Hi, next year we want a foldable camera quadcopter in the range: a first drone for teenagers, flown in the living room or the garden and carried in a school bag. We expect to sell 300,000 a year, made for us under contract. Folded, with its rotors on, it has to drop into a 150 x 110 x 65 mm space in the box. Ready to fly it should weigh less than 130 g. Our safety file covers 3.7 V nominal at about 17 W in a hover, so stay there. It should hover for 0.11 hours on a charge and still climb when half the charge is gone.

It sends 1280 x 720 pictures to a phone, and the user sets the view by hand anywhere from level to straight down. Spare batteries are swapped without tools and charge from the micro-USB B lead that we already pack. Our existing rotor guards must fit too: each slides down into a dovetail groove on the outer side of its rotor mount, 1 mm deep, 4.2 mm wide at the mouth and 5.4 mm at the back. It will fly into furniture, and then it should give way, not snap. A 5 N thumb push down on any rotor must do no harm, and a rotor stopped by a finger has to lose power within half a second.

The factory is a toy moulder that assembles by hand. It allows one side slide in a mould at most, and doesn't like housing walls under 0.9 mm.

# The design

**What it has to lift**

I budget 100 g, but the groups add up to about 115 g: 33 g of body, 40 g of arms with motors, 23 g of battery, 9 g of rotors and 10 g of boards and camera. I size for 115 g, which is 0.28 N a rotor. Flight loads are small: at full lift a rotor pulls up with about 0.45 N. Knocks and thumbs decide the structure, above all the 5 N push, which puts 350 N mm on an arm 70 mm long.

**Folding into the box**

Arms that fold away from each other, forward and aft, would make the drone over 200 mm long. So the front arms fold back by 115° and the rear arms forward by 105°. Their pivots are only 54 mm apart along the body, so the arms overlap when folded. In one plane they would collide. I therefore set the front pods at 31.8 mm above the floor and the rear ones at 7 mm. The rear rotors' tops, at 30.1 mm, then lie lower than the front pods. The rear arms fold first.

The body's waist is 18.6 mm to a side and an arm 5.3 mm, so a folded arm's line must lie at least 24 mm out, beyond pivots at 20 and 22 mm. Each arm ends in a curved knuckle with its eye 11.5 mm off that line.

A rigid 107 mm rotor would stick out of the box space whether it lay along the arm or across it. The blades therefore hinge on pins 6.4 mm from the rotor's axis. Spinning pulls them straight, and a struck blade swings away.

**Rotors and drive**

Front and rear rotor axes are 114 mm apart, and 107 mm discs keep clear of each other. I estimate 0.27 N a rotor at 6,600 rpm for 2.8 N mm of torque.

The motor is an 8 x 16 mm brushed coreless type that gives about 0.59 N mm an ampere. Driving directly it would need 2.8 / 0.59 = 4.7 A, and its plug is rated at 2.5 A. A 9-tooth pinion on a 36-tooth crown gear gives 4 : 1. At 85% efficiency the motor then needs 0.82 N mm, about 1.5 A with its own friction. At the 2.5 A limit it gives about 1.4 N mm, or 4.7 N mm at the rotor. That turns it at 8,500 rpm on a fresh cell.

Lift grows with speed squared: 4 x 0.27 x (8,500 / 6,600)² = 1.8 N, about 183 g. At the 7,700 rpm that I expect from a half-spent cell it is 150 g, still 1.3 times the weight.

An upright motor, 16 mm long, would not fit the 13.5 mm pod. Lying in the arm it does, and the rotor's wash enters through eight vents above it and leaves through windows in the arm's cover.

The steel rotor shaft runs in two acetal bushes. Its collar carries the lift against the upper one. Its foot stands in a cup on the cover, so a push on the hub goes there while the teeth still have about 0.16 mm of tip clearance.

**Arms that hold, then give way**

Each eye turns on a spigot of the lower shell and a post of the upper shell, drawn together by a screw. A moulded spring finger clicks over ridges on the eye. I estimate 75 N mm of hold, against about 8 N mm from rotor torque and drag. At the pod that is 75 / 70 = 1.1 N, so a hard knock in the folding direction folds the arm. A knock the other way meets the open stop.

**Battery and charging**

The need is 17 W x 0.11 h = 1.9 Wh. A 550 mAh pouch cell holds 2.0 Wh and weighs 13.5 g. A larger cell would add weight to every second of hover. The pack slides in from the tail onto two brass blades and locks with a moulded latch. Its charger and micro-USB socket are inside it, so it charges outside the drone and a spare can charge during a flight.

**Camera and ground clearance**

A bought module sits in two identical housing halves, so one mould makes both. They form an axle in split bearings, and two O-rings hold the angle by friction. Looking straight down, the housing ends 3.3 mm above the floor. Long legs under the front pods and two feet at the tail give that height.

**Pieces and moulds**

At this volume all housings are moulded. Body, arms and covers are ABS with 0.9 to 1 mm walls, thicker at the knuckles. The windows are polycarbonate, and the blades polypropylene, which bends in a crash. Diagonally opposite arms share one moulding, so two arm shapes serve four corners and only the covers differ. The upper shell needs one slide, for its tail window.

The shells meet at posts up to 110 mm apart, and I expect that distance to scatter by about 0.2 mm either way. Their pockets are 0.3 mm wider than the posts, and the arm pivots line the shells up.

**Leads and boards**

Motor leads run inside the arm, leave through a low arch in the knuckle and have slack near the pivot. All end in keyed plugs on top of the flight board, so no motor can be connected backwards. The board lies on a deck that is also the roof of the battery bay. A stalled motor would draw about 3.7 V / 0.5 ohm = 7.4 A. The controller holds each to 2.5 A and cuts all four if one needs that at under half duty for 0.2 s.

**Order of assembly and service**

1. The camera goes into the lower shell, and the belly cover with the Wi-Fi board closes its bearings.
2. Battery contacts and nose grille go in, then the four finished arms drop onto their spigots.
3. Deck and flight board go in as one unit. The contacts are soldered and the leads plugged in from above.
4. The upper shell closes on eight screws from below, the pivots first.
5. Rotors and battery come last.

Blades change with one screw a rotor. A motor needs its arm's cover and the upper shell off.

**Check against the brief**

- Folded size: met, about 135 x 98 x 55 mm over the stowed blades, for 150 x 110 x 65 mm.
- Mass under 130 g: met, about 115 g.
- 3.7 V: met by the single 3.7 V cell.
- 17 W and 0.11 h: both narrowly missed, by estimate. At 110 g of lift I expect 4.7 A from the cell, 17.4 W. The full 115 g needs 17.4 x (115 / 110)^1.5 = 18.6 W, which empties the 2.0 Wh cell in just under 0.11 h. Reshaped blades, and lighter parts if those fall short, must bring the finished drone down to 17 W, 9% less, as measured in a hover; at its rated capacity the cell then lasts 2.0 / 17 = 0.118 h, only 7% over the need, so a full charge must be timed in a hover too. The model that follows has neither this nor the sprung arm stops further down this list, and both hold up its release.
- Climb on half a charge: to be tested, 1.3 times the weight by estimate.
- Pictures: 1280 x 720 from the camera module; that the Wi-Fi module sends them whole to a phone is to be tested.
- View from level to straight down: met for travel, 90°; the friction is to be tested.
- Battery swap and micro-USB B: met by the thumb latch and the pack's own socket, with the pack taken out to charge.
- Guard groove: 4.2 and 5.4 mm wide, met on all four pods. It is 1 mm deep from the crest of the pod's round front, but only about 0.66 mm at the edges of its mouth; this, its 3.8 mm length, and the guard's room round a 107 mm rotor, must be tried with a guard from the buyer.
- Giving way in a knock: missed in the opening direction, to be tested in the folding direction. The open stops must become sprung, so that an arm yields the other way too, and the tail screws, whose seats now stop the rear arms, must move clear of them; the stops' force and travel have to be worked out, and may cost wider arm openings in the shells.
- 5 N on a rotor: to be tested. I expect the front arms and upper shell to start yielding at 6 to 8 N, a thin margin that stays open: knuckles and pivot posts must be worked out for the weakest mouldings, and thickened if those yield under 5 N.
- Power off within half a second: missed at low throttle. Below 2.5 x 0.5 / 3.7 = 34% duty a stopped motor draws under 2.5 A and is never cut, so the controller must judge a stall by current against duty. Otherwise to be tested, set at 0.2 s.
- One slide: met, only the upper shell needs one.
- 0.9 mm walls: missed beside the screws of the arm covers. The hole for each ear's screw leaves the arm only 10.07 - 0.58 - 8.81 = 0.68 mm toward the pod's room; the ears and their bosses must move 0.25 mm further from the rotor's axis, which makes it 0.93 mm. The screw at the pod's tip leaves 11.65 - 10.3 - 0.8 = 0.55 mm at the cover's edge, and its hole in the arm 11.7 - 10.3 - 0.56 = 0.84 mm to the guard groove, so its place has to be worked out again. The model that follows still has these thin spots. The lower shell's four post pockets are 4 mm wide, and seats of 5.8 mm leave them rims of (5.8 - 4) / 2 = 0.9 mm; seats of 5.6 mm, as in the belly cover, would leave 0.8 mm. The ears that hold each arm's cover are 4.6 mm wide, as 4 mm would leave only 0.6 mm round the 2.8 mm recesses for their screw heads. The upper shell's 0.9 mm is right at the limit for filling.
- 300,000 a year: not shown; the moulds for 24 shapes and the hand assembly must be costed before release.
- School bag: open; nothing holds the stowed blades in, so a strap or sleeve must be added.

One more weak spot is the belly cover. Its pockets take up only 0.1 mm either way where I expect 0.15 mm of scatter, so some covers will be tight. They also line up the camera's bearings, so one front pocket must stay close, while the other becomes a slot across the body and the rear two widen by 0.1 mm, with their seats.

design.py (build123d, millimetres) builds the pieces and their assembly, and ends with product, the parts list, where each made piece names the folder of its shop programs. Its other words: bodies: what moves as one, the first standing still; joins: how the copies of a body hold; joints: a tree, each at 0 in the pose drawn; after: joints that move first; holds_by: the pair that keeps a setting, or hand, or load; stops: copies that meet at the end of a range; couples: gears, screws, belts and cables; followers: pushed along until they touch; cables: drawn only; order: each copy with the way it comes from, and how far; show: about six seconds of the product at work; comes_out: pulls right out; limbs: a latch, tab or flap that bends as part of its piece; yearly: how many are made in a year; spec: the ratings, loads, sizes and flows of such a product; drives: what moves each axis; tools: tool points with their payload; balances: it walks, flies, swims or balances. Part 1 of 3:

FILE: design.py
"""Folding camera quadcopter. x to its right, y to its nose, z up; the origin lies on the floor amid the four rotors."""

from functools import cache
from math import acos, atan2, cos, degrees, dist, hypot, pi, radians, sin, tan

from build123d import *


# ---------------------------------------------------------------- sizes
WALL, ARM_WALL, KNUCKLE_WALL, TRIM_WALL = 0.9, 0.9, 1.4, 1  # body, arms, knuckles; windows, caps and camera
DRAFT = 1.5  # outer walls
FINE_DRAFT = 0.6  # posts, ribs, bores and arms
PLAY = 0.1  # between mouldings that only lie together
RUN = 0.2  # between mouldings that move
PRESS = 0.04  # interference of a press fit, on the diameter
LEAD_IN = 0.3  # chamfer at the mouth of a bore and the end of a spigot
FAR = 160  # reach of a cut that passes right through

# Axes
FRONT_ROTOR, REAR_ROTOR = (83.5, 57), (85, -57)
FRONT_SWEEP, REAR_SWEEP = 19, -13  # the open right arms, from +x
FRONT_POD_Z, REAR_POD_Z = 31.8, 7  # undersides of the pods
FRONT_FOLD, REAR_FOLD = 115.4, 105  # until each pod lies against the body
BLADE_SWING = (-100, 105)  # behind and ahead of straight
STOW_SKEW, STOW_TOE = {True: 0, False: 18}, 8  # of the laid-back blades from their arm, front and rear; of the outer blade toward the inner
CAMERA_Y, CAMERA_Z, CAMERA_TILT = 49.6, 18, 90
# Each corner: side, front pair, hand, hub angle from +x, swing of the two blades about z
CORNERS = {
    "front left": (-1, True, "A", 168, (17, 22)),
    "front right": (1, True, "B", 45, (101, 56)),
    "rear left": (-1, False, "B", 153, (6, -39)),
    "rear right": (1, False, "A", -46, (12, -41)),
}

# Back of the upper shell: y, height of the middle, crease (x, z), knee (x, z), height at BACK_HALF
BACK_HALF, CREASE_BLEND = 31, 0.7
BACK_ROWS = (
    (-58, 39.4, (10.6, 37.4), (17.0, 32.0), 30.0),
    (-49, 42.6, (12.4, 41.5), (19.0, 36.1), 34.1),
    (-38, 44.8, (14.0, 44.0), (20.5, 38.5), 36.8),
    (-16, 47.0, (15.1, 46.3), (21.0, 41.7), 40.8),
    (8, 48.2, (15.8, 47.5), (21.0, 44.6), 44.3),
    (32, 48.6, (16.0, 47.9), (21.5, 45.8), 44.9),
    (56, 48.3, (15.8, 47.7), (21.5, 46.2), 44.3),
    (78, 47.5, (14.8, 46.6), (20.5, 45.0), 42.9),
)
# Plans of the body, right halves from tail to nose
WAIST, WAIST_TAPER = 18.6, 0.03  # half width at y = 0, and its growth toward the nose
TAIL_BREAK_Y, TAIL_CORNER, WING_ROOT_Y = -40.5, (11.8, -57.5), 7.7
WING_PLAN = ((15.5, 4.6), (28.4, 17.5), (28.4, 42), (26.2, 62), (15.3, 74.2), (6, 75.6))
HIP_PLAN = ((12.5, -56.9), (25.4, -46.1), (25.4, -27), (15, -18))
HIP_ROWS = ((-59, 29.0, 24.4), (-42, 31.3, 24.2), (-16, 34.5, 22.3))  # y, heights at HIP_IN and HIP_OUT
HIP_IN, HIP_OUT = 11, 27
HIP_COVE = ((27, 2.3), (29.2, 0.45), (31.6, -0.15))  # height, and how far it stands out from the side
CORNER_R, EDGE_R, INSIDE_R = 1.2, 0.6, 0.4
TAIL_Y, TAIL_Z, TAIL_RAKE = -55.9, 26.7, 9  # the tail is longest at this height, and leans in above and below
NOSE_SEAM, WAIST_SEAM, TAIL_SEAM = 41.2, 29.4, 18.8
SEAM_STEPS = (7.4, -18.8, -19.8)  # y of the step at the wing, and top and foot of the step at the hip
CHIN_Z, WING_FLOOR = 38.5, 30.4
CHIN_SETBACK = (0.3, 0.9, 1.8, 5, 6, 6)  # of each side of the wing's plan, at its floor
KEEL_Y, KEEL_RAKE = 40.3, 20  # front of the keel at the camera's axis
TAIL_FLOOR, BAY_FLOOR, BELLY_FLOOR = 7.8, 13.6, 4.4
BELLY_REAR, BELLY_STEP, BELLY_WALL = -12.4, (30.3, 32), 1
FLUTE_YS, FLUTE_L, FLUTE_DEPTH = (5.7, 18.2), 6, 0.6  # two shallow flutes across the belly
BELLY_VENT, BELLY_VENT_PITCH, BELLY_VENT_ROWS = (4.4, 1.4), 2.6, ((-7.4, 7), (-1.4, 5), (12, 5), *((y, 11) for y in FLUTE_YS))  # rows: y and count
FOOT_X, FOOT_W, FOOT_ROOT, FOOT_SOLE = 12.2, 3.2, (-51.6, -42.3), (-50.4, -44.8)
GILL_Y, GILL_PITCH, GILL_W, GILL_DEPTH = -32.6, 2.1, 0.9, 0.35

# Button, windows, grille and lamps
BUTTON_Y, BUTTON_D, BUTTON_SLOT, BUTTON_NECK, BUTTON_ROOT = 8.3, 9, 0.6, 3, -1.7  # the neck is a little long, to spare its root
BUTTON_RING, BUTTON_GROOVE, BUTTON_STEM = 5.6, 0.6, 2
BUTTON_GAP, BUTTON_SWING = 0.3, 2.8  # over the switch, and the tongue's bend when it clicks
TOP_WINDOW_Y, TOP_WINDOW = -16, (4.6, 25.5)
TAIL_WINDOW_Z, TAIL_WINDOW = 35.2, (13.2, 4)
WINDOW_LAP = 1.2
GRILLE_HALF, GRILLE_Z, GRILLE_SINK, GRILLE_LAP = 22.5, (38.9, 44), 0.2, 1.1
GRILLE_REAR, GRILLE_SILL, GRILLE_SLOT, GRILLE_PITCH, GRILLE_COUNT = 62, 0.3, (2.2, 1), (3.2, 2), (8, 2)
LAMP_X, LAMP_Y, LAMP_D, LAMP_SOCKET = 18, 65.5, 3, 4.9

# Screws and their posts
BODY_SCREW, BODY_SCREW_L, PIVOT_SCREW_L = 1.7, 6, 8
SMALL_SCREW, SMALL_SCREW_L, SMALL_BOSS_D = 1.4, 4, 3.2
PILOT, CLEAR, HEAD_ROOM = 0.8, 0.2, 2.1  # pilot and head room in diameters; clearance in mm
POST_D, SEAT_D, SEAT_H, SEAT_SINK, SEAT_WEB = 3.7, 5.6, 2.4, 0.6, 1
SHELL_EASE = 0.2  # the nose and tail seats lie far apart, so they and their holes are this much wider, for the shells' unlike shrinkage
PIVOT_D, PIVOT_PLAY, PIVOT_SEAT_D, SPIGOT_H = 4.2, 0.1, 6.8, 3.5  # an arm turns on a spigot of the lower shell and a post of the upper one
STOP_TOP = 15  # the tail screws' seats stand high, as the rear arms' open stops
GUSSET, STOP_FIN = (6.6, 0.9), (4, 1.2)  # long and thick
POST_CORE, SHORT_CORE = 9, 5.5  # depths of the pilots
NOSE_POST, BELLY_POSTS = (13, 61), ((13, -7), (13, 26))
GUIDE_YS, GUIDE_LIP = (-13, 2), 1.5

# Arm, about its rotor's axis: x outward, y toward the side to which arm A folds, z from the pod's underside
ARM_HALF, KNUCKLE_X, PIVOT, EYE_R = 5.3, -54, (-69, 11.5), 3.6
KNUCKLE_Z = (3.2, 11.9)
ARM_KEEL = ((-9, 0), (-50, -1.5), (-53.8, KNUCKLE_Z[0]))
ARM_TOP_POD, ARM_TOP_ROOT = 11.3, (12.6, 14.2)  # at the root: outer and folding side
ARM_CREST = ((-52.5, -ARM_HALF), (-46.5, ARM_HALF))  # line along which the top drops to the knuckle
POD_R, POD_H = 9.75, 13.5
SKIRT_X, SKIRT_R, SKIRT_H = 5.4, 7.3, 6.8
GUARD_NOTCH, GUARD_SILL = (1, 4.2, 5.4), 3  # a dovetail: deep, wide at the mouth and at the back
EAR_AT, EAR_D, EAR_H, EAR_BOSS_D, EAR_BOSS_H = (-8.3, 5.7), 4.6, 4, 2.8, 11  # the cover's ears, and the arm's bosses over them
EAR_SEAT, EAR_SCREW_L = 0.8, 6
VENT_D, VENT_X, VENT_PITCH, VENT_COUNT, VENT_Y = 2.4, -12, 3.7, 4, 2.5
PEG_AT, PEG_D, PEG_SEAT = (-55.3, 1.3), 1.5, 8.5
LEG_X, LEG_ROOT, LEG_TIP, LEG_R = 5.6, (6.6, 8.6), (4.3, 5.3), 1.6
PIP_D, PIP_H = 3.4, 5.6
COVER_T, COVER_SCREWS = 0.95, (10.3, -29.5)
COVER_RIB_X, COVER_RIB_Y, COVER_RIB_H = (-27.6, 8.4), 3.2, (2.9, 5)  # high beside the motor and in the pod
COVER_WINDOW, COVER_WINDOW_XS = (3.8, 6), (-13.4, -18.4, -24.2, -35, -40, -45)  # the rotor's wash enters by the vents, cools the motor and leaves here
STRUT_D, STRUT_AT = 1.8, (8.4, 4.1)
THICK_FROM, CROOK_WALL, EYE_BOSS_D = -52, 2.5, 8.2  # the knuckle's walls are thickest in its crook and round the eye
BRACE_TURNS, BRACE_FOOT = (203, 230, 232, 252, 262), 5.3  # the knuckle's zigzag rib, by angles on its outer and inner wall in turn
LEAD_ARCH_AT, LEAD_ARCH_W, LEAD_ARCH_H = 232, 4.8, (0.9, 2.3)  # the leads leave under the wall, not through a tall slot that would split it
LEAD_D, LEAD_Z = 0.8, 4.6
REAR_JAMB_AT, REAR_JAMB_GAP = 222, 2.4  # on the folded knuckle's inner arc; the motor leads pass here
# Detent, by angles about the eye; the finger's sizes at its root and its tip
FINGER_AT, FINGER_W, FINGER_T, FINGER_L, NOSE_H = 193, (6.2, 4.4), (1.7, 0.9), 8.8, 0.4
RIDGE_TIP, CREST_W, RAMP, DETENT_LIFT, DETENT_PRELOAD = 4.7, 0.4, 50, 0.55, 0.3
OPEN_STOP_AT = {True: 261, False: 228}  # on the knuckle's outer arc, front and rear

# Rotor drive
MOTOR_D, MOTOR_L, MOTOR_SHAFT, MOTOR_SHAFT_L, MOTOR_X, MOTOR_Z = 8, 16, 1, 3.5, -9.3, 5.6
MOTOR_NIP, CRADLE_H = 0.04, 4.2  # the cover's cradles squeeze the can into the arm's saddles
MOTOR_PINCH, SADDLE_FOOT = 0.14, 4.6  # the saddles reach down beside the can, and are so much narrower than it
MODULE, PINION_TEETH, CROWN_TEETH, PRESSURE_ANGLE, ADDENDUM, DEDENDUM = 0.4, 9, 36, 20, 1.1, 1.5  # DIN 58400 teeth, in modules
PINION_L, PINION_BORE, PINION_THINNING, CROWN_THINNING = 2.5, 0.98, 0.06, 0.14
CROWN_FACE, CROWN_ADDENDUM, CROWN_DEDENDUM = (7, 8), (0.44, 0.28), 0.65  # the teeth are lower at their outer ends
CROWN_R, CROWN_WEB, CROWN_HUB_D, CROWN_HUB_FOOT, CROWN_HOLES = 8.15, 0.8, 4.2, 5.7, (6, 4.6, 3.4)  # holes: count, radius, diameter
SHANK_D, JOURNAL_D, COLLAR_D, COLLAR_H, SHAFT_HEX, SHAFT_HEAD = 2, 2.8, 4.4, 0.7, 2.4, 4
END_FLOAT, HUB_GAP = 0.15, 0.4  # the shaft between its step bush and the upper bush; the hub over that bush
HUB_SCREW, HUB_SCREW_L, HUB_TAP_DRILL, HUB_TAP_DEPTH, HUB_DRILL_DEPTH = 1.6, 4, 1.25, 2.8, 3.4
BUSH_D, BUSH_L, BUSH_PROUD, BUSH_PLAY = 4.6, 3.6, 1.7, 0.12
BUSH_FLANGE_D, BUSH_FLANGE_H = 5.6, 0.9
STEP_D, STEP_L, STEP_FLOOR = 3.9, 4.3, 1.2
CAP_R, CAP_RING_R, CAP_H, CAP_DISH, CAP_BOSS_R, CAP_FLOOR, CAP_SLOTS = 8.25, 6.9, 1.6, 0.4, 3.2, 1.1, 4

# Rotor, z from the pod's underside
HUB_L, HUB_W, HUB_CORNER, HUB_POST_D = 19.2, 7, 3.1, 5.2
HUB_Z, HUB_T, PLATE_Z, PLATE_T = 17.8, 1.2, 21.9, 1.2
PIN_X, PIN_D, PIN_TIP_D = 6.4, 2.4, 1.6
BLADE_EYE_D, BLADE_EYE_H, BLADE_PAD = 5.7, 2.7, 8.8
PANEL_FROM, PANEL_RIM, PANEL_DEPTH = 3.9, 0.6, 0.35
BLADE_T, BLADE_EDGE, BLADE_TIP_R = 0.9, 0.7, 1.2
# Blade B: distance from its pin, trailing edge (y, z), leading edge (y, z), camber
BLADE_ROWS = (
    (1.6, (-2.0, 1.2), (2.0, 1.5), 0.05),
    (4.0, (-3.5, 0.4), (3.8, 2.0), 0.2),
    (6.5, (-5.3, -1.9), (5.1, 2.1), 0.6),
    (9.5, (-6.6, -2.9), (6.0, 2.1), 0.9),
    (13, (-6.9, -2.9), (6.4, 2.0), 1.0),
    (19, (-6.4, -2.5), (6.2, 1.9), 0.9),
    (27, (-5.7, -1.9), (5.6, 1.7), 0.7),
    (37, (-5.0, -1.3), (4.9, 1.5), 0.55),
    (47.3, (-4.2, -0.7), (4.1, 1.3), 0.4),
)

# Camera, about its tilt axis
CAMERA_HALF, CAMERA_R, CAMERA_NOSE = 10.8, 6.5, 14.4
LENS_PANEL = (14, 11, 0.3)  # raised round the lens
BOSS_D, BOSS_X, NECK_D = 8.6, (17, 19.5), 7.4
CHEEK_X, CHEEK_FRONT, CHEEK_DROP = (11.2, 13.6), 54.2, 7
AXLE_D, RING_BORE, RING_CORD, RING_SQUEEZE = 5.4, 4, 1, 0.2
LENS_D, LENS_HOLDER, SENSOR_BOARD, SENSOR_Y = 7, 8.4, (16, 0.8, 10), 4.5
CAMERA_PEG, CAMERA_PEG_D, CAMERA_SCREW_X = (8.6, 12.2), 1.4, 6.2
RIBBON, RIBBON_SLOT = (6.5, 0.2), (7.3, 0.8)  # the camera's flat flex, 24 ways

# Battery
PACK_HALF, PACK_FRONT, PACK_FLOOR = 14.2, 20, BAY_FLOOR + WALL + PLAY
PACK_KEEL_HALF, PACK_KEEL_FRONT = 8.1, -19
PACK_LEAD_IN = (1.2, 0.5)  # long and high, above and below its nose
LATCH_HALF, LATCH_ROOT, LATCH_TIP, LATCH_T, LATCH_SLOT = 4, -21, -48.5, 2.2, 1
LATCH_SWING, LATCH_STOP_Y = 5.5, -47
BARB_Y, BARB_L, BARB_H, BARB_HALF, LATCH_BAR = -39, 2.2, 1, 2.5, 2.5
CELL, CELL_Y = (25, 42, 7.5), -42  # 752540 with its protection board
CONTACT_X, CONTACT_Z, CONTACT_T, CONTACT_H, CONTACT_REACH = 2.5, 23.4, 0.8, 2.6, 4.5
CONTACT_Y, CONTACT_TANG, CONTACT_LUG, CONTACT_CORNER = 23.2, (4, 3.6), 1.6, 0.4
LID_T, LID_SCREWS, LID_BOSS_D, CELL_PAD_YS = 0.95, ((9.6, -49), (-9.6, 15.5)), 5.6, (-32, -10)
SOCKET, SOCKET_FUNNEL = (9.4, 6.5, 4.4), (0.9, 0.4, 1.5)  # each slot's mouth is so much wider and higher a side, over this depth
USB_Y, USB, USB_OPENING = 9, (5.6, 7.5, 2.5), (8, 3)  # micro-USB B

# Deck over the battery bay
DECK_HALF, DECK_LIP, DECK_LIP_Y, DECK_SKIRT_Y, DECK_RAMP = 15.7, 2, (-41, 19), (-26, -14.4), (2, 0.45)
DECK_TAIL, DECK_EAR = (11.5, -54.4), (7.4, 13.5, 20.4, 26.2)  # the ears round the board's posts: x from and to, y from and to
DECK_WINDOWS = ((9, -52, -40.8), (12.3, -37.2, -9), (12.3, -7, 18.2))  # half width, y from and to
DECK_PAD_X, DECK_PAD_YS, DECK_HOLDS = 13.2, (-8, 5, 18), ((10.5, 14, -49.5), (14.5, 17.4, -24))  # pads under the board; ribs of the upper shell: x from and to, y
RAIL_X, RAIL_END = 10.5, -12.9

# Boards
BOARD_T = 0.8
FLIGHT_HALF, FLIGHT_Y, FLIGHT_Z = 14, (-42, 26), 30.6
FLIGHT_POST, FLIGHT_BOSS, LUG_HOLE = (10.5, 23.2), (10.5, -39), 2  # its screws, in the lower shell and in the deck; the holes for the contacts
# Keyed sockets, Molex Pico-EZmate: place, and the way that the leads leave, from +x
MOTOR_PLUGS = {"front left": (-8.1, 15, 180), "front right": (8.1, 6.4, 0), "rear left": (-8.1, 1, 180), "rear right": (8.1, -7.6, 0)}
LAMP_PLUGS, WIFI_PLUG = {1: (2.65, 15, 90), -1: (-2.65, 15, 90)}, (9.6, -27, 90)
PLUG_PITCH, PLUG_SPAN, PLUG_H, PLUG_WALL, PLUG_KEY = 1.2, (-2, 2.5), 1.55, 0.4, 0.6
BARO_AT, AERIAL_AT = (-10, -16), (4.5, -40)
FOAM, FOAM_CORNER, FOAM_RING_T, FOAM_HOLE = (7, 7, 4), 0.6, 1.5, 3.8
SWITCH_W, SWITCH_H, SWITCH_BODY_H, SWITCH_KNOB, SWITCH_TRAVEL = 6, 4.3, 3.5, 3.5, 0.25
CHARGE_HALF, CHARGE_Y, CHARGE_Z, CELL_PADS = 12.9, (2, 18.8), 20.4, (2.5, 8)
SOCKET_PINS_Y, CHARGE_LAMP_AT, BOARD_CORNER = 16, (2.6, 3.8), 1.5
WIFI, WIFI_Y, WIFI_Z, WIFI_SCREWS = (22, 26), 10, 8.8, ((8.5, 12), (-8.5, -0.5))
LEAD_WINDOW, BAY_WINDOW = (-14.5, 14.5, 28.6, 38), (-10.5, 10.5, -11, 18.5)  # in the lower shell's floor, under the belly cover
FINGER_WINDOW, FINGER_SHELF = (15.4, 18.05, 19.4, 27), 2.4  # under each front finger's base

# Worked out
GEAR_RATIO = CROWN_TEETH / PINION_TEETH
OUTER_R = ((PIVOT[0] - KNUCKLE_X) ** 2 + (PIVOT[1] + ARM_HALF) ** 2 - EYE_R**2) / (2 * (PIVOT[1] + ARM_HALF - EYE_R))
INNER_R = ((PIVOT[0] - KNUCKLE_X) ** 2 + (PIVOT[1] - ARM_HALF) ** 2 - EYE_R**2) / (2 * (PIVOT[1] - ARM_HALF + EYE_R))
OUTER_CENTRE, INNER_CENTRE = (KNUCKLE_X, OUTER_R - ARM_HALF), (KNUCKLE_X, INNER_R + ARM_HALF)
NOSE_RADIUS = RIDGE_TIP - DETENT_LIFT
SHAFT_SHOULDER = POD_H + BUSH_PROUD
SHAFT_TOP, SHAFT_FOOT = SHAFT_SHOULDER + SHAFT_HEAD, COVER_T + STEP_FLOOR
COLLAR_Z = SHAFT_SHOULDER - BUSH_L - BUSH_FLANGE_H - END_FLOAT - COLLAR_H
PITCH_R = MODULE * PINION_TEETH / 2
HUB_SCREW_Z = SHAFT_TOP + 1.9
BLADE_Z = HUB_Z + HUB_T + PLAY
FLIGHT_TOP, CHARGE_TOP = FLIGHT_Z + BOARD_T, CHARGE_Z + BOARD_T
LID_Z, DECK_Z = TAIL_Z - LID_T, TAIL_Z + RUN
RING_SEAT_D = RING_BORE + 2 * RING_CORD * (1 - RING_SQUEEZE)
KEEL_FLOOR = TAIL_FLOOR + WALL + RUN
UP = (Align.CENTER, Align.CENTER, Align.MIN)


# ---------------------------------------------------------------- plain features
def lean(height, draft=FINE_DRAFT):
    return height * tan(radians(draft))


def polar(centre, radius, angle):
    return centre[0] + radius * cos(radians(angle)), centre[1] + radius * sin(radians(angle))


def bearing(start, end):
    return degrees(atan2(end[1] - start[1], end[0] - start[0]))


def both_sides(half):
    """The whole outline of a right half, anticlockwise."""
    return [*half, *((-x, y) for x, y in reversed(half))]


def left_and_right(*points):
    return [(side * x, y) for x, y in points for side in (1, -1)]


def with_mirror(*solids):
    return [*solids, *(solid.mirror(Plane.YZ) for solid in solids)]


def inward(outline, by):
    """An anticlockwise outline with its sides moved in, all by one size or each by its own."""
    sizes = by if isinstance(by, list) else [by] * len(outline)
    normals = [polar((0, 0), 1, bearing(a, b) + 90) for a, b in zip(outline, [*outline[1:], outline[0]])]
    corners = []
    for k, (x, y) in enumerate(outline):
        (ax, ay), (bx, by_), a, b = normals[k - 1], normals[k], sizes[k - 1], sizes[k]
        cross = ax * by_ - ay * bx
        corners.append((x + (a * by_ - b * ay) / cross, y + (b * ax - a * bx) / cross))
    return corners


def stack(*levels, radius=0, plane=Plane.XY):
    """A ruled solid through outlines, each given as (height, corners)."""
    with BuildPart() as solid:
        for height, outline in levels:
            with BuildSketch(plane.offset(height)) as section:
                Polygon(*outline, align=None)
                if radius:
                    fillet(section.vertices(), radius)
        loft(ruled=True)
    return solid.part


def drafted(outline, z0, z1, true_at, draft=FINE_DRAFT, inset=0, radius=0, plane=Plane.XY):
    """A prism that has its outline at one height and narrows upward (downward with a negative draft)."""
    return stack(*((z, inward(outline, inset + lean(z - true_at, draft))) for z in (z0, z1)), radius=radius, plane=plane)


def rectangle(x0, x1, y0, y1):
    return [(x0, y0), (x1, y0), (x1, y1), (x0, y1)]


def rib(x0, x1, y0, y1, root, tip):
    """A rib with these sizes at its tip, thicker toward its root."""
    return drafted(rectangle(x0, x1, y0, y1), root, tip, tip, FINE_DRAFT if tip > root else -FINE_DRAFT)


def post(at, root, tip, diameter):
    """A round post, or the core pin of a hole, with this diameter at its tip."""
    radii = diameter / 2 + lean(abs(tip - root)), diameter / 2
    way = Plane((*at, root), z_dir=(0, 0, tip - root))
    return Solid.make_cone(*radii, abs(tip - root), way)


def spigot(at, root, tip, diameter):
    """A post with a lead-in at its tip."""
    with BuildPart() as pin:
        add(post(at, root, tip, diameter))
        chamfer(pin.edges().sort_by(Axis.Z)[-1 if tip > root else 0], LEAD_IN)
    return pin.part


def rod(at, z0, z1, diameter):
    return Solid.make_cylinder(diameter / 2, z1 - z0, Plane((*at, z0)))


def brick(x0, x1, y0, y1, z0, z1):
    return Solid.make_box(x1 - x0, y1 - y0, z1 - z0, Plane((x0, y0, z0)))


def across(profile, plane=Plane.YZ, half=FAR):
    """A side view drawn out to both sides."""
    with BuildPart() as solid:
        with BuildSketch(plane):
            Polygon(*profile, align=None)
        extrude(amount=half, both=True)
    return solid.part


def screw_seat(at, floor, top=None, ease=0):
    """A boss on a floor, and the holes in it: head room from below, the screw's way, and the pocket that locates the post."""
    top = top or floor + SEAT_H
    step = post_foot(floor, top)
    holes = [post(at, floor - 1, step - SEAT_WEB, HEAD_ROOM * BODY_SCREW - PLAY + ease), rod(at, floor, top, BODY_SCREW + CLEAR + ease), rod(at, step, top + 1, POST_D + PLAY + ease)]
    return post(at, floor + WALL / 2, top, SEAT_D + ease), holes


def pivot_seat(at, floor, top):
    """The seat under an arm's eye with the spigot that the arm is put on, and the screw's holes in them."""
    holes = [post(at, floor - 1, top - SEAT_WEB, HEAD_ROOM * BODY_SCREW - PLAY), rod(at, floor, top + SPIGOT_H, BODY_SCREW + CLEAR)]
    return post(at, floor + WALL / 2, top, PIVOT_SEAT_D) + spigot(at, top, top + SPIGOT_H, PIVOT_D - 2 * lean(SPIGOT_H)), holes


def post_foot(floor, top=None):
    return (top or floor + SEAT_H) - SEAT_SINK


def pilot(at, mouth, depth, screw=BODY_SCREW):
    return post(at, mouth, mouth + depth, PILOT * screw - lean(abs(depth)))


# ---------------------------------------------------------------- places
def arm_place(side, front):
    (x, y), sweep, z = (FRONT_ROTOR, FRONT_SWEEP, FRONT_POD_Z) if front else (REAR_ROTOR, REAR_SWEEP, REAR_POD_Z)
    return Location((side * x, y, z), (0, 0, sweep if side > 0 else 180 - sweep))


def in_plan(point, front, fold=0):
    """Where a point of an arm's plan lies on the body's right side, with the arm folded so far."""
    x, y = polar(PIVOT, hypot(point[0] - PIVOT[0], point[1] - PIVOT[1]), bearing(PIVOT, point) + fold)
    spot = (arm_place(1, front) * Pos(x, -y if front else y)).position
    return spot.X, spot.Y


def about_eye(out, aside, angle):
    """A point of an arm's plan, so far out from the pivot at this angle and so far to the left of that line."""
    return polar(polar(PIVOT, out, angle), aside, angle + 90)


def fold_angle(front):
    return FRONT_FOLD if front else REAR_FOLD


def waist(y):
    return WAIST + WAIST_TAPER * y


def keel_front(z):
    return KEEL_Y + lean(z - CAMERA_Z, KEEL_RAKE)


def tail(z):
    return TAIL_Y + lean(abs(z - TAIL_Z), TAIL_RAKE)


def knuckle_z(front):
    return [(FRONT_POD_Z if front else REAR_POD_Z) + z for z in KNUCKLE_Z]


def pivots():
    """Each arm's pivot: its place, the floor there, and the top of its seat."""
    return [(at, floor, knuckle_z(front)[0] - PLAY) for front, floor in ((True, WING_FLOOR), (False, TAIL_FLOOR)) for at in left_and_right(in_plan(PIVOT, front))]


def shell_screws():
    """The screws in nose and tail."""
    reach = OUTER_R - lean(KNUCKLE_Z[0]) + (SEAT_D + SHELL_EASE) / 2 + lean(STOP_TOP - knuckle_z(False)[0])
    stop = in_plan(polar(OUTER_CENTRE, reach + PLAY / 4, OPEN_STOP_AT[False]), False)
    return [(at, floor, top) for place, floor, top in ((NOSE_POST, WING_FLOOR, knuckle_z(True)[0] - PLAY), (stop, TAIL_FLOOR, STOP_TOP)) for at in left_and_right(place)]


def shell_seats():
    return [*(pivot_seat(*pivot) for pivot in pivots()), *(screw_seat(*screw, ease=SHELL_EASE) for screw in shell_screws())]


# ---------------------------------------------------------------- body forms; inset 0 is the skin, WALL the room inside
@cache
def back(inset):
    """All that lies under the crowned back, with its two creases and the flare into the wings."""
    with BuildPart() as form:
        sections = []
        for y, middle, (cx, cz), (kx, kz), edge in BACK_ROWS:
            crease = Vector(cx - 0.4 * inset, cz - 1.04 * inset)
            knee, crown = Vector(kx - 0.4 * inset, kz - 1.1 * inset), Vector(0, 2 * middle - cz - 1.04 * inset)
            blend = [crease + (toward - crease).normalized() * CREASE_BLEND for toward in (knee, crown)]
            half = [Vector(BACK_HALF, edge - 1.05 * inset), knee, blend[0], crease, blend[1]]
            poles = [*half, crown, *(Vector(-p.X, p.Y) for p in reversed(half))]
            curves = [Edge.make_bezier(*poles[k:k + 3]) for k in range(0, len(poles) - 1, 2)]
            base = Wire.make_polygon([poles[-1], (-BACK_HALF, 0), (BACK_HALF, 0), poles[0]], close=False)
            sections.append(Plane.XZ.offset(-y) * Face(Wire([*curves, *base.edges()])))
        loft(sections)
    return form.part


def corner_r(inset):
    return max(CORNER_R - inset, INSIDE_R)


@cache
def under_seam():
    wing, hip_top, hip_foot = SEAM_STEPS
    return across([(-FAR, -FAR), (FAR, -FAR), (FAR, NOSE_SEAM), (wing, NOSE_SEAM), (wing - 0.2, WAIST_SEAM), (hip_top, WAIST_SEAM), (hip_foot, TAIL_SEAM), (-FAR, TAIL_SEAM)])


def behind_tail(inset, above):
    heights = (0, 60)
    way = 1 if above else -1
    face = [(TAIL_Y + inset / cos(radians(TAIL_RAKE)) + way * lean(z - TAIL_Z, TAIL_RAKE), z) for z in heights]
    return across([*face, (-FAR, heights[1]), (-FAR, heights[0])])


@cache
def hips(inset):
    """The rear shoulders of the upper shell, with their sloping tops."""
    with BuildPart() as form:
        for y, inner, outer in HIP_ROWS:
            with BuildSketch(Plane.XZ.offset(-y)):
                Polygon(*both_sides([(HIP_OUT, 0), (HIP_OUT, outer - 1.25 * inset), (HIP_IN, inner - 1.25 * inset)]), align=None)
        loft()
        add(drafted(both_sides(HIP_PLAN), TAIL_SEAM - 2, 40, TAIL_SEAM, DRAFT, inset, corner_r(inset)), mode=Mode.INTERSECT)
        if not inset:
            fillet([edge for edge in form.edges() if edge.bounding_box().min.Z > TAIL_SEAM + 1 and abs(edge.center().X) > HIP_IN + 1], EDGE_R)
    return form.part


def spine_plan():
    """The sides of the back from the tail to the wings, at the height of the nose's seam."""
    rise = lean(NOSE_SEAM - WAIST_SEAM, DRAFT)
    return [(x - rise, y) for x, y in (TAIL_CORNER, (waist(TAIL_BREAK_Y), TAIL_BREAK_Y), (waist(WING_ROOT_Y), WING_ROOT_Y))]


def hip_cove():
    """The blend between the hips' tops and the sides of the back."""
    with BuildPart() as cove:
        for z, out in HIP_COVE:
            with BuildSketch(Plane.XY.offset(z)) as section:
                Polygon(*inward(both_sides(spine_plan()), -out - lean(NOSE_SEAM - z, DRAFT)), align=None)
                fillet(section.vertices(), 1.7 + out)
        loft()
        add(drafted(both_sides(HIP_PLAN), TAIL_SEAM, 40, TAIL_SEAM, DRAFT, EDGE_R + 0.1), mode=Mode.INTERSECT)
    return cove.part


@cache
def upper_form(inset):
    foot = TAIL_SEAM - 1
    with BuildPart() as form:
        with BuildSketch(Plane.XY.offset(foot)) as plan:
            Polygon(*inward(both_sides([*spine_plan(), *WING_PLAN[1:]]), inset + lean(foot - NOSE_SEAM, DRAFT)), align=None)
            fillet(plan.vertices(), 2)
        extrude(amount=36, taper=DRAFT)
        add(behind_tail(inset, True), mode=Mode.SUBTRACT)
        add(back(inset), mode=Mode.INTERSECT)
        if not inset:
            top = [face for face in form.faces() if face.normal_at().Z > 0.5]
            rim = [edge for face in top for edge in face.edges() if sum(edge in other.edges() for other in top) == 1]
            tail_corners = [edge for edge in form.edges() if edge.center().Y < TAIL_Y + 2 and abs(edge.center().X) > HIP_IN and edge.center().Z > TAIL_Z]
            fillet([*rim, *tail_corners], EDGE_R)
            add(hip_cove())
        add(hips(inset))
        add(behind_tail(inset, True), mode=Mode.SUBTRACT)
    return form.part


@cache
def keel_form(inset):
    """The slab sides that lower shell and belly share, with the raked front."""
    plan = both_sides([(waist(-26), -26), (waist(55), 55)])
    with BuildPart() as form:
        add(drafted(plan, BELLY_FLOOR + inset, NOSE_SEAM + 2, WAIST_SEAM, -FINE_DRAFT, inset))
        rake = inset / cos(radians(KEEL_RAKE))
        add(across([(keel_front(0) - rake, 0), (FAR, 0), (FAR, 60), (keel_front(60) - rake, 60)]), mode=Mode.SUBTRACT)
    return form.part


@cache
def belly_zone(grow):
    """What the belly cover takes of the keel, seen from the side."""
    profile = [(BELLY_REAR - 0.8, -20), (FAR, -20), (FAR, CAMERA_Z), (BELLY_STEP[1], CAMERA_Z), (BELLY_STEP[0], BAY_FLOOR), (BELLY_REAR - 0.2, BAY_FLOOR)]
    return across(inward(profile, -grow))


@cache
def lower_form(inset):
    wing = both_sides(WING_PLAN)
    setback = [*CHIN_SETBACK, *reversed(CHIN_SETBACK[:-1]), 0.3]
    chin = lean(NOSE_SEAM - CHIN_Z, DRAFT)
    rise = inset / (CHIN_Z - WING_FLOOR)
    floor = [chin + size * (1 - rise) + inset * hypot(1, size / (CHIN_Z - WING_FLOOR)) for size in setback]
    knee = [chin + inset * hypot(1, size / (CHIN_Z - WING_FLOOR)) for size in setback]
    with BuildPart() as form:
        add(keel_form(inset))
        add([belly_zone(inset), brick(-FAR, FAR, -FAR, 0, -1, TAIL_FLOOR + inset)], mode=Mode.SUBTRACT)
        add(stack((WING_FLOOR + inset, inward(wing, floor)), (CHIN_Z, inward(wing, knee)), (NOSE_SEAM + 3, inward(wing, inset - lean(3, DRAFT))), radius=corner_r(inset)))
        add(drafted(both_sides(HIP_PLAN), TAIL_FLOOR + inset, TAIL_SEAM + 2, TAIL_SEAM, -DRAFT, inset, corner_r(inset)))
        add(behind_tail(inset, False), mode=Mode.SUBTRACT)
    return form.part


@cache
def arm_openings():
    """The four mouths that the knuckles swing in. The front one's forward jamb is the open stop; the rear one's stands back from the motor leads."""
    touch = polar(OUTER_CENTRE, OUTER_R, OPEN_STOP_AT[True])
    jamb = [in_plan(polar(touch, reach, OPEN_STOP_AT[True] + 90), True) for reach in (5, -4)]
    front = [(24.5, 10.4), (33, 14), *jamb, (21.5, 30), (21.3, 13.6)]
    clear = polar(INNER_CENTRE, INNER_R - REAR_JAMB_GAP, REAR_JAMB_AT)
    jamb = [in_plan(polar(clear, reach, REAR_JAMB_AT + 90), False, REAR_FOLD) for reach in (2, -2)]
    rear = [(25, -50), (30, -46), (30, -24), *jamb, (22, -46.3)]
    mouths = []
    for plan, is_front, seam in ((front, True, NOSE_SEAM), (rear, False, TAIL_SEAM)):
        low, high = knuckle_z(is_front)
        mouths.append(stack(*((z, inward(plan, lean(abs(z - seam)) - lean(seam - low))) for z in (low - 2 * RUN, seam, high + RUN))))
    return with_mirror(*mouths)


@cache
def pack_opening():
    """The T-shaped mouth in the tail, running on as a slot in the floor for the pack's latch."""
    keel, half = PACK_KEEL_HALF + RUN, PACK_HALF + RUN
    with BuildPart() as mouth:
        with BuildSketch(Plane.XZ.offset(-TAIL_Y + 6)):
            Polygon(*both_sides([(keel - 0.05, TAIL_FLOOR - 1), (keel + 0.05, PACK_FLOOR - PLAY), (half - 0.05, PACK_FLOOR - PLAY), (half + 0.1, TAIL_SEAM), (half, TAIL_Z + RUN)]), align=None)
        extrude(amount=-(BARB_Y - LATCH_BAR - TAIL_Y + 6))
    return mouth.part


@cache
def grille_opening():
    edge = [(GRILLE_HALF, GRILLE_Z[0]), (GRILLE_HALF + 0.05, NOSE_SEAM), (GRILLE_HALF, GRILLE_Z[1])]
    return across(both_sides(edge), Plane.XZ.offset(-72), 9)


def top_window_plug(grow):
    with BuildPart() as plug:
        with BuildSketch(Plane.XY.offset(40)):
            with Locations((0, TOP_WINDOW_Y)):
                RectangleRounded(TOP_WINDOW[0] + 2 * grow, TOP_WINDOW[1] + 2 * grow, 1.8 + grow)
        extrude(amount=12)
    return plug.part


def tail_window_plug(grow, length=10):
    with BuildPart() as plug:
        with BuildSketch(Plane.XZ.offset(-TAIL_Y - 5)):
            with Locations((0, TAIL_WINDOW_Z)):
                RectangleRounded(TAIL_WINDOW[0] + 2 * grow, TAIL_WINDOW[1] + 2 * grow, 0.5 + grow)
        extrude(amount=length)
    return plug.part


@cache
def button_marks():
    """The slot that frees the button's tongue, and the ring and bar sunk in its face."""
    top = BACK_ROWS[4][1]
    with BuildPart() as marks:
        with BuildSketch(Plane.XY.offset(top - 4)):
            for grow, mode in ((BUTTON_SLOT, Mode.ADD), (0, Mode.SUBTRACT)):
                with Locations((0, BUTTON_Y)):
                    Circle(BUTTON_D / 2 + grow, mode=mode)
                with Locations((0, BUTTON_ROOT)):
                    Rectangle(BUTTON_NECK + 2 * grow, BUTTON_Y - BUTTON_ROOT, align=(Align.CENTER, Align.MIN), mode=mode)
        extrude(amount=6)
        with BuildSketch(Plane((0, BUTTON_Y, top - 0.3))):
            Circle(BUTTON_RING / 2 + BUTTON_GROOVE / 2)
            Circle(BUTTON_RING / 2 - BUTTON_GROOVE / 2, mode=Mode.SUBTRACT)
            with Locations((0, BUTTON_RING / 2)):
                Rectangle(2.6, 2, mode=Mode.SUBTRACT)
            with Locations((0, 1.4)):
                SlotOverall(3.6, BUTTON_GROOVE, rotation=90)
        extrude(amount=2)
    return marks.part


@cache
def gills():
    side = HIP_PLAN[1][0] - GILL_DEPTH
    foot = knuckle_z(False)[1] + WALL
    return with_mirror(*(rib(side, side + 2, y - GILL_W / 2, y + GILL_W / 2, 30, foot) for y in (GILL_Y - k * GILL_PITCH for k in range(3))))


def gill_backing():
    side = HIP_PLAN[1][0] - GILL_DEPTH
    return with_mirror(rib(side - WALL, side, GILL_Y - 2 * GILL_PITCH - WALL, GILL_Y + WALL, 26, knuckle_z(False)[1] + 2 * RUN))


def gussets(at, foot):
    """Crossed ribs that brace a post; on a pivot their feet take the arm's lift."""
    x, y = at
    return [rib(x - dx / 2, x + dx / 2, y - dy / 2, y + dy / 2, 50, foot) for dx, dy in (GUSSET, GUSSET[::-1])]


def stop_fin():
    """A rib that backs the front arm's open stop in line with the knuckle's push."""
    angle, (length, thick) = OPEN_STOP_AT[True], STOP_FIN
    corners = rectangle(OUTER_R + RUN, OUTER_R + RUN + length, -thick / 2, thick / 2)
    plan = on_body([polar(polar(OUTER_CENTRE, out, angle), aside, angle + 90) for out, aside in corners], True)
    return drafted(plan, WING_FLOOR, NOSE_SEAM - RUN, NOSE_SEAM - RUN)


@cache
def make_upper_shell():
    pivot_posts = [(at, top + SPIGOT_H) for at, _, top in pivots()]
    posts = [(at, post_foot(floor, top)) for at, floor, top in shell_screws()]
    with BuildPart() as fittings:
        add([spigot(at, 50, foot, PIVOT_D - 2 * lean(KNUCKLE_Z[1] + PLAY - KNUCKLE_Z[0] - SPIGOT_H)) for at, foot in pivot_posts])
        add([spigot(at, 50, foot, POST_D) for at, foot in posts])
        for front in (True, False):
            add(with_mirror(*gussets(in_plan(PIVOT, front), knuckle_z(front)[1] + PLAY)))
        add(with_mirror(*gussets(NOSE_POST, NOSE_SEAM + 1.5)))
        add(with_mirror(*(rib(x0, x1, y - WALL / 2, y + WALL / 2, 50, DECK_Z + WALL + PLAY) for x0, x1, y in DECK_HOLDS)))  # hold the deck down
        add(gill_backing())
        add(post((0, BUTTON_Y), 50, FLIGHT_TOP + SWITCH_H + BUTTON_GAP, BUTTON_STEM))
        add(rod((0, BUTTON_Y), BACK_ROWS[4][1] - WALL - 0.4, 50, BUTTON_D - 1.5))
    with BuildPart() as room:
        add([upper_form(WALL), under_seam(), *arm_openings()])
        add(fittings.part, mode=Mode.SUBTRACT)
    with BuildPart() as shell:
        add(upper_form(0))
        add(fittings.part & under_seam())
        add(room.part, mode=Mode.SUBTRACT)
        add([pack_opening(), grille_opening(), top_window_plug(0), tail_window_plug(0), *gills()], mode=Mode.SUBTRACT)
        add(button_marks(), mode=Mode.SUBTRACT)
        add([*(pilot(at, foot, SHORT_CORE if foot > WING_FLOOR else POST_CORE) for at, foot in pivot_posts), *(pilot(at, foot, POST_CORE) for at, foot in posts)], mode=Mode.SUBTRACT)
    return shell.part


def finger_root(front):
    return knuckle_z(front)[1] - 0.3 - FINGER_L


def on_body(outline, front):
    """An anticlockwise outline of an arm's plan, as it lies on the body's right side."""
    return [in_plan(point, front) for point in (outline[::-1] if front else outline)]


def finger_plan(front, face, thick, wide):
    return on_body([about_eye(*corner, FINGER_AT) for corner in rectangle(face, face + thick, -wide / 2, wide / 2)], front)


@cache
def finger(front):
    """A leaf that thins toward its tip and so bares a wedge nose; the front nose is wider by the front arm's longer fold.

    It presses with 4 N at rest and 7 N at full lift, and holds about 75 N mm, against 8 from the rotor's torque and the arm's drag.
    """
    root, wider, deep = finger_root(front), fold_angle(front) - REAR_FOLD, 2 * NOSE_H
    flank = CREST_W / 2 + deep / tan(radians(RAMP))
    nose = [about_eye(NOSE_RADIUS, -CREST_W / 2, FINGER_AT), about_eye(NOSE_RADIUS + deep, -flank, FINGER_AT),
            about_eye(NOSE_RADIUS + deep, flank, FINGER_AT + wider), about_eye(NOSE_RADIUS, CREST_W / 2, FINGER_AT + wider)]
    levels = zip((root, root + FINGER_L), (NOSE_RADIUS + 0.05, NOSE_RADIUS + NOSE_H), FINGER_T, FINGER_W)
    with BuildPart() as leaf:
        add(stack(*((z, finger_plan(front, *sizes)) for z, *sizes in levels)))
        add(drafted(on_body(nose, front), root, root + FINGER_L, root + FINGER_L))
    return leaf.part


def finger_base(front, floor):
    """A block that ties the finger's root to the pivot's seat."""
    face = PIVOT_SEAT_D / 2 - 0.6
    return drafted(finger_plan(front, face, NOSE_RADIUS + PLAY + FINGER_T[0] - face, FINGER_W[0] + PLAY), floor, finger_root(front), finger_root(front))


def finger_windows():
    """They rise through the bay's floor and leave each front finger's base as a shelf on the wall."""
    return with_mirror(drafted(rectangle(*FINGER_WINDOW), BAY_FLOOR - 1, finger_root(True) - FINGER_SHELF, BAY_FLOOR))


def axle_bore(diameter):
    return Solid.make_cylinder(diameter / 2, 2 * CHEEK_X[1] + 2, Plane.YZ.offset(-CHEEK_X[1] - 1)).moved(Pos(0, CAMERA_Y, CAMERA_Z))


def lead_notch():
    """The notch in the belly's front wall that the camera's ribbon slides through."""
    half = RIBBON_SLOT[0] / 2
    return rib(-half, half, KEEL_Y - 4, KEEL_Y + 1, CAMERA_Z + 1, CAMERA_Z - 2.4)


def contact_pockets(grow, depth):
    """The two slots that the contacts' tangs stand in, or the bosses round them."""
    x, y, top = CONTACT_T / 2 + grow, CONTACT_TANG[0] / 2 + grow, CONTACT_Z - CONTACT_H / 2
    box = CONTACT_X - x, CONTACT_X + x, CONTACT_Y - y, CONTACT_Y + y
    return with_mirror(rib(*box, top - depth, top) if grow > PLAY else rib(*box, top, top - depth))

@cache
def make_lower_shell():
    bay, bay_top = PACK_HALF + RUN, BAY_FLOOR + WALL
    seats, lip_foot = shell_seats(), DECK_Z - DECK_LIP
    with BuildPart() as inside:
        add([seat for seat, _ in seats])
        add(with_mirror(*(rib(bay + 0.5, WAIST + 1, y - WALL / 2, y + WALL / 2, TAIL_FLOOR, lip_foot) for y in (*GUIDE_YS, DECK_LIP_Y[1] - 2.5))))  # carry the deck
        add(with_mirror(finger_base(True, BAY_FLOOR), finger_base(False, TAIL_FLOOR)))
        add(with_mirror(rib(RAIL_X, RAIL_X + WALL, TAIL_Y, RAIL_END, TAIL_FLOOR, bay_top)))  # rails under the pack
        add(with_mirror(rib(bay + PLAY, bay + PLAY + WALL, TAIL_Y, DECK_LIP_Y[0] + 1, TAIL_FLOOR, TAIL_SEAM - RUN)))  # lead it from the mouth to the deck's lips
        add(with_mirror(rib(6, 6 + WALL, 64, 72.7, WING_FLOOR, GRILLE_Z[0] + 0.8)))  # back the grille
        add(with_mirror(stop_fin()))
        add(lower_form(WALL / 2), mode=Mode.INTERSECT)
        add(contact_pockets(WALL + PLAY, CONTACT_Z - CONTACT_H / 2 - BAY_FLOOR - WALL / 2))
        add([spigot(at, BAY_FLOOR + WALL / 2, FLIGHT_Z, SMALL_BOSS_D) for at in left_and_right(FLIGHT_POST)])
        add(with_mirror(finger(True), finger(False)))
        for y in GUIDE_YS:  # tabs that line up the deck and the upper shell's skirt
            for gap, top in ((WALL / 2, WAIST_SEAM), (WALL + RUN, WAIST_SEAM + GUIDE_LIP)):
                add(with_mirror(rib(DECK_HALF + PLAY, waist(y) - gap, y - WALL / 2, y + WALL / 2, lip_foot - 0.2, top)))
    with BuildPart() as outside:
        foot = lambda y, shrink: rectangle(FOOT_X - FOOT_W / 2 + shrink, FOOT_X + FOOT_W / 2 - shrink, *y)
        add(with_mirror(stack((0, foot(FOOT_SOLE, 0.25)), (TAIL_FLOOR + 0.3, foot(FOOT_ROOT, 0)), radius=0.7)))
        fillet(outside.edges().group_by(Axis.Z)[0], 0.6)
        cheek = lambda front, grow: rectangle(CHEEK_X[0] - grow, CHEEK_X[1] + grow, KEEL_Y - 3, front)
        add(with_mirror(stack((CAMERA_Z, cheek(CHEEK_FRONT, 0)), (WING_FLOOR + 0.3, cheek(CHEEK_FRONT + 3, 0.15)))))
        add(rib(-4, 4, CAMERA_Y + 7.5, CAMERA_Y + 8.5, WING_FLOOR + 0.3, CAMERA_Z + CAMERA_R))  # the camera's level stop
        add([post(at, BAY_FLOOR + 0.3, post_foot(BELLY_FLOOR), POST_D) for at in left_and_right(*BELLY_POSTS)])
        add(lower_form(WALL / 2), mode=Mode.SUBTRACT)
    with BuildPart() as shell:
        add(lower_form(0))
        add(under_seam(), mode=Mode.INTERSECT)
        add(lower_form(WALL), mode=Mode.SUBTRACT)
        add([*arm_openings(), pack_opening(), grille_opening()], mode=Mode.SUBTRACT)
        add(inside.part)
        add(outside.part)
        add([hole for _, holes in seats for hole in holes], mode=Mode.SUBTRACT)
        add([pilot(at, post_foot(BELLY_FLOOR), BODY_SCREW_L) for at in left_and_right(*BELLY_POSTS)], mode=Mode.SUBTRACT)
        add([pilot(at, FLIGHT_Z, -SHORT_CORE, SMALL_SCREW) for at in left_and_right(FLIGHT_POST)], mode=Mode.SUBTRACT)
        add([axle_bore(RING_SEAT_D), *contact_pockets(PLAY / 4, CONTACT_TANG[1] + RUN)], mode=Mode.SUBTRACT)
        add([stack(*((z, rectangle(*hole)) for z in (BAY_FLOOR - 1, top)), radius=1.5) for hole, top in ((LEAD_WINDOW, CAMERA_Z + 2), (BAY_WINDOW, bay_top + 1))], mode=Mode.SUBTRACT)
        add(finger_windows(), mode=Mode.SUBTRACT)
        add(brick(-BARB_HALF - 0.5, BARB_HALF + 0.5, BARB_Y - PLAY, BARB_Y + BARB_L + 0.8, TAIL_FLOOR - 1, KEEL_FLOOR), mode=Mode.SUBTRACT)
    return shell.part


def make_deck():
    """The roof of the battery bay. Its ramp and lips guide the pack, its skirts wall off the rear motor leads, and it carries the flight board."""
    (ear_in, ear_out, ear_root, ear_tip), (rear, fore), (run, rise) = DECK_EAR, DECK_LIP_Y, DECK_RAMP
    side, tail_y = PACK_HALF + RUN + PLAY / 2, DECK_TAIL[1]
    plan = [DECK_TAIL, (DECK_HALF, rear), (DECK_HALF, fore), (ear_out, ear_root), (ear_out, ear_tip), (ear_in, ear_tip), (ear_in, ear_root)]
    lip = [(side, rear + 3), (side + 0.4, rear + 0.1), (DECK_HALF - 0.3, rear + 0.1), (DECK_HALF - 0.3, fore), (side, fore)]
    with BuildPart() as deck:
        with BuildSketch(Plane.XY.offset(DECK_Z)):
            Polygon(*both_sides(plan), align=None)
            for half, y0, y1 in DECK_WINDOWS:
                with Locations((0, (y0 + y1) / 2)):
                    RectangleRounded(2 * half, y1 - y0, 1.5, mode=Mode.SUBTRACT)
            with Locations(*left_and_right(FLIGHT_POST)):
                Circle(SMALL_BOSS_D / 2 + PLAY, mode=Mode.SUBTRACT)
        extrude(amount=WALL)
        add(across([(tail_y, DECK_Z), (tail_y + run, DECK_Z), (tail_y, DECK_Z + rise)]), mode=Mode.SUBTRACT)
        add(with_mirror(drafted(lip, DECK_Z - DECK_LIP, DECK_Z, DECK_Z - DECK_LIP, -FINE_DRAFT)))
        add(with_mirror(rib(side + PLAY, side + PLAY + WALL, *DECK_SKIRT_Y, DECK_Z, TAIL_FLOOR + WALL + PLAY)))
        add([post(at, DECK_Z + WALL, FLIGHT_Z, SMALL_BOSS_D) for at in left_and_right(FLIGHT_BOSS)])
        add([post(at, DECK_Z + WALL, FLIGHT_Z, 1.6) for at in left_and_right(*((DECK_PAD_X, y) for y in DECK_PAD_YS))])
        add([pilot(at, FLIGHT_Z, DECK_Z - FLIGHT_Z, SMALL_SCREW) for at in left_and_right(FLIGHT_BOSS)], mode=Mode.SUBTRACT)
    return deck.part


@cache
def belly_form(inset):
    with BuildPart() as form:
        add(keel_form(inset))
        add(across([(-FAR, 0), (BELLY_REAR + 0.25 + inset, 0), (BELLY_REAR - 0.6 + inset, 40), (-FAR, 40)]), mode=Mode.SUBTRACT)
        fillet(form.edges().group_by(Axis.Z)[0], INSIDE_R if inset else EDGE_R)
        flute = both_sides([(FLUTE_L / 2 + 1, BELLY_FLOOR - 1), (FLUTE_L / 2 - FLUTE_DEPTH, BELLY_FLOOR + FLUTE_DEPTH)])
        add([across(inward(flute, -1.2 * inset)).moved(Pos(0, y)) for y in FLUTE_YS], mode=Mode.SUBTRACT)
    return form.part


@cache
def make_belly_cover():
    seats = [screw_seat(at, BELLY_FLOOR) for at in left_and_right(*BELLY_POSTS)]
    camera_back = CAMERA_Y - CAMERA_R
    with BuildPart() as brackets:
        cheek = lambda front, grow: rectangle(CHEEK_X[0] + grow, CHEEK_X[1] - grow, KEEL_Y - 6, front)
        add(with_mirror(stack((CAMERA_Z - CHEEK_DROP, cheek(CHEEK_FRONT - 1.5, 0.1)), (CAMERA_Z, cheek(CHEEK_FRONT, 0)))))
        add(with_mirror(rib(5, 6, KEEL_Y - 6, camera_back - PLAY, CAMERA_Z, CAMERA_Z - CHEEK_DROP)))  # the camera's downward stops
        add(belly_form(WALL / 2), mode=Mode.SUBTRACT)
    with BuildPart() as cover:
        add(belly_form(0))
        add(belly_zone(0), mode=Mode.INTERSECT)
        add(belly_form(BELLY_WALL), mode=Mode.SUBTRACT)
        add(brackets.part)
        add([seat for seat, _ in seats])
        add([post(at, BELLY_FLOOR + WALL / 2, WIFI_Z, SMALL_BOSS_D) for at in WIFI_SCREWS])
        with BuildSketch(Plane.XY.offset(BELLY_FLOOR - 1)):  # vents for the Wi-Fi board
            for y, count in BELLY_VENT_ROWS:
                with Locations((0, y)):
                    with GridLocations(BELLY_VENT_PITCH, 1, count, 1):
                        SlotOverall(*BELLY_VENT, rotation=90)
        extrude(amount=3, mode=Mode.SUBTRACT)
        add([hole for _, holes in seats for hole in holes], mode=Mode.SUBTRACT)
        add([pilot(at, WIFI_Z, BELLY_FLOOR + 0.6 - WIFI_Z, SMALL_SCREW) for at in WIFI_SCREWS], mode=Mode.SUBTRACT)
        add([axle_bore(RING_SEAT_D), lead_notch()], mode=Mode.SUBTRACT)
    return cover.part


def make_top_window():
    with BuildPart() as flange:
        add(top_window_plug(WINDOW_LAP))
        add(back(WALL), mode=Mode.INTERSECT)
    with BuildPart() as window:
        add(top_window_plug(-PLAY / 2))
        add(back(-0.15), mode=Mode.INTERSECT)
        add(flange.part)
        add(back(WALL + TRIM_WALL), mode=Mode.SUBTRACT)
    return window.part


def make_tail_window():
    with BuildPart() as flange:
        add(tail_window_plug(WINDOW_LAP))
        add(behind_tail(WALL, True), mode=Mode.SUBTRACT)
    with BuildPart() as window:
        add(tail_window_plug(-PLAY / 2))
        add(behind_tail(0.1, True), mode=Mode.SUBTRACT)
        add(flange.part)
        add(behind_tail(WALL + TRIM_WALL, True), mode=Mode.INTERSECT)
    return window.part


def nose_form(inset):
    return stack(*((z, inward(both_sides(WING_PLAN), inset)) for z in (20, 60)))


def lamp_places():
    return [Location((side * LAMP_X, LAMP_Y, sum(GRILLE_Z) / 2), (-90, 0, 0)) for side in (1, -1)]


def make_nose_grille():
    low, high = GRILLE_Z[0] + PLAY / 2, GRILLE_Z[1] - PLAY / 2
    behind = WALL + 0.35
    with BuildPart() as flange:
        add(brick(-GRILLE_HALF - GRILLE_LAP, GRILLE_HALF + GRILLE_LAP, GRILLE_REAR, FAR, low - GRILLE_SILL, high))
        add(nose_form(behind), mode=Mode.INTERSECT)
    with BuildPart() as sockets:
        add([post((0, 0), 8, 0, LAMP_SOCKET).moved(place) for place in lamp_places()])
        add(nose_form(behind + 0.3), mode=Mode.INTERSECT)
    with BuildPart() as grille:
        add(brick(-GRILLE_HALF + PLAY, GRILLE_HALF - PLAY, GRILLE_REAR, FAR, low, high))
        add(nose_form(GRILLE_SINK), mode=Mode.INTERSECT)
        add(flange.part)
        add(nose_form(behind + TRIM_WALL), mode=Mode.SUBTRACT)
        add(sockets.part)
        add([post((0, 0), 10, 0, LAMP_D + PRESS).moved(place) for place in lamp_places()], mode=Mode.SUBTRACT)
        with BuildSketch(Plane.XZ.offset(-70)):
            with Locations((0, (low + high) / 2)):
                with GridLocations(*GRILLE_PITCH, *GRILLE_COUNT):
                    RectangleRounded(*GRILLE_SLOT, 0.3)
        extrude(amount=-8, mode=Mode.SUBTRACT)
    return grille.part


# ---------------------------------------------------------------- arm
@cache
def arm_outline(inset, draft=FINE_DRAFT):
    """The plan of beam, knuckle and eye, drawn up with its draft."""
    to_outer, to_inner = bearing(OUTER_CENTRE, PIVOT), bearing(PIVOT, INNER_CENTRE)
    with BuildPart() as form:
        for z in (-3, 16):
            size = inset + lean(z, draft)
            half, eye = ARM_HALF - size, EYE_R - size
            with BuildSketch(Plane.XY.offset(z)):
                with BuildLine():
                    Polyline((KNUCKLE_X, -half), (-2, -half), (-2, half), (KNUCKLE_X, half))
                    RadiusArc((KNUCKLE_X, half), polar(PIVOT, eye, to_inner), INNER_R + size)
                    ThreePointArc(polar(PIVOT, eye, to_inner), polar(PIVOT, eye, 90), polar(PIVOT, eye, to_outer))
                    RadiusArc(polar(PIVOT, eye, to_outer), (KNUCKLE_X, -half), size - OUTER_R)
                make_face()
        loft(ruled=True)
    return form.part


@cache
def under_arm(rise):
    """All that lies under the arm's keel line, raised by a wall."""
    profile = [(-FAR, -FAR), (FAR, -FAR), (FAR, 0), *ARM_KEEL, (-FAR, KNUCKLE_Z[0])]
    return across(inward(profile, -rise), Plane.XZ)


@cache
def beam_form(inset):
    with BuildPart() as top:
        for x, heights in ((0, (ARM_TOP_POD - 0.4,) * 2), (ARM_CREST[0][0] - 4, ARM_TOP_ROOT)):
            with BuildSketch(Plane.YZ.offset(x)):
                Polygon((-6, -5), (6, -5), (6, heights[1] - inset), (-6, heights[0] - inset), align=None)
        loft(ruled=True)
        along = Vector(*ARM_CREST[1]) - Vector(*ARM_CREST[0])
        facet = Vector(-along.Y, along.X, 0).normalized() + Vector(0, 0, 1.1)
        split(bisect_by=Plane((*ARM_CREST[1], ARM_TOP_ROOT[1] - 0.5), z_dir=facet).offset(-inset), keep=Keep.BOTTOM)
        add(brick(-FAR, ARM_CREST[1][0] + 1, -20, 20, -4, KNUCKLE_Z[1] - inset))
        add(arm_outline(inset), mode=Mode.INTERSECT)
    return top.part


@cache
def skirt_form(inset, draft=FINE_DRAFT):
    big = POD_R - 0.15
    angle = degrees(acos((big - SKIRT_R) / SKIRT_X))
    with BuildPart() as form:
        for z in (-2, SKIRT_H - inset):
            size = inset + lean(z, draft)
            nose = [polar((SKIRT_X, 0), SKIRT_R - size, a) for a in (-angle, 0, angle)]
            flank = [polar((0, 0), big - size, a) for a in (angle, -angle)]
            with BuildSketch(Plane.XY.offset(z)):
                with BuildLine():
                    ThreePointArc(*nose)
                    Polyline(nose[2], *flank, nose[0])
                make_face()
        loft(ruled=True)
    return form.part


@cache
def arm_form(inset):
    height = POD_H - inset
    with BuildPart() as form:
        with Locations((0, 0, -2.5)):
            Cone(POD_R - inset + lean(2.5), POD_R - inset - lean(height), height + 2.5, align=UP)
        if not inset:
            fillet(form.edges().group_by(Axis.Z)[-1], 0.4)
        add([skirt_form(inset), beam_form(inset)])
    return form.part


def ridge_angles():
    """Two ridges on the eye; at each end of the fold the finger's nose presses on the far flank of one of them."""
    past = degrees((CREST_W + (DETENT_LIFT - DETENT_PRELOAD) / tan(radians(RAMP))) / RIDGE_TIP)
    return FINGER_AT - past, FINGER_AT - REAR_FOLD + past


def ridge(angle, grow=0):
    """A wedge that grows out of the eye toward its top, where it meets the finger's tip."""
    low, high = KNUCKLE_Z
    base, half, crest = EYE_R - 0.6, 1.3 + grow, CREST_W / 2 + grow
    section = lambda tip: [about_eye(*corner, angle) for corner in ((base, -half), (tip, -crest), (tip, crest), (base, half))]
    return stack((low, section(EYE_R + grow + 0.05)), (high - 0.3, section(RIDGE_TIP + grow)))
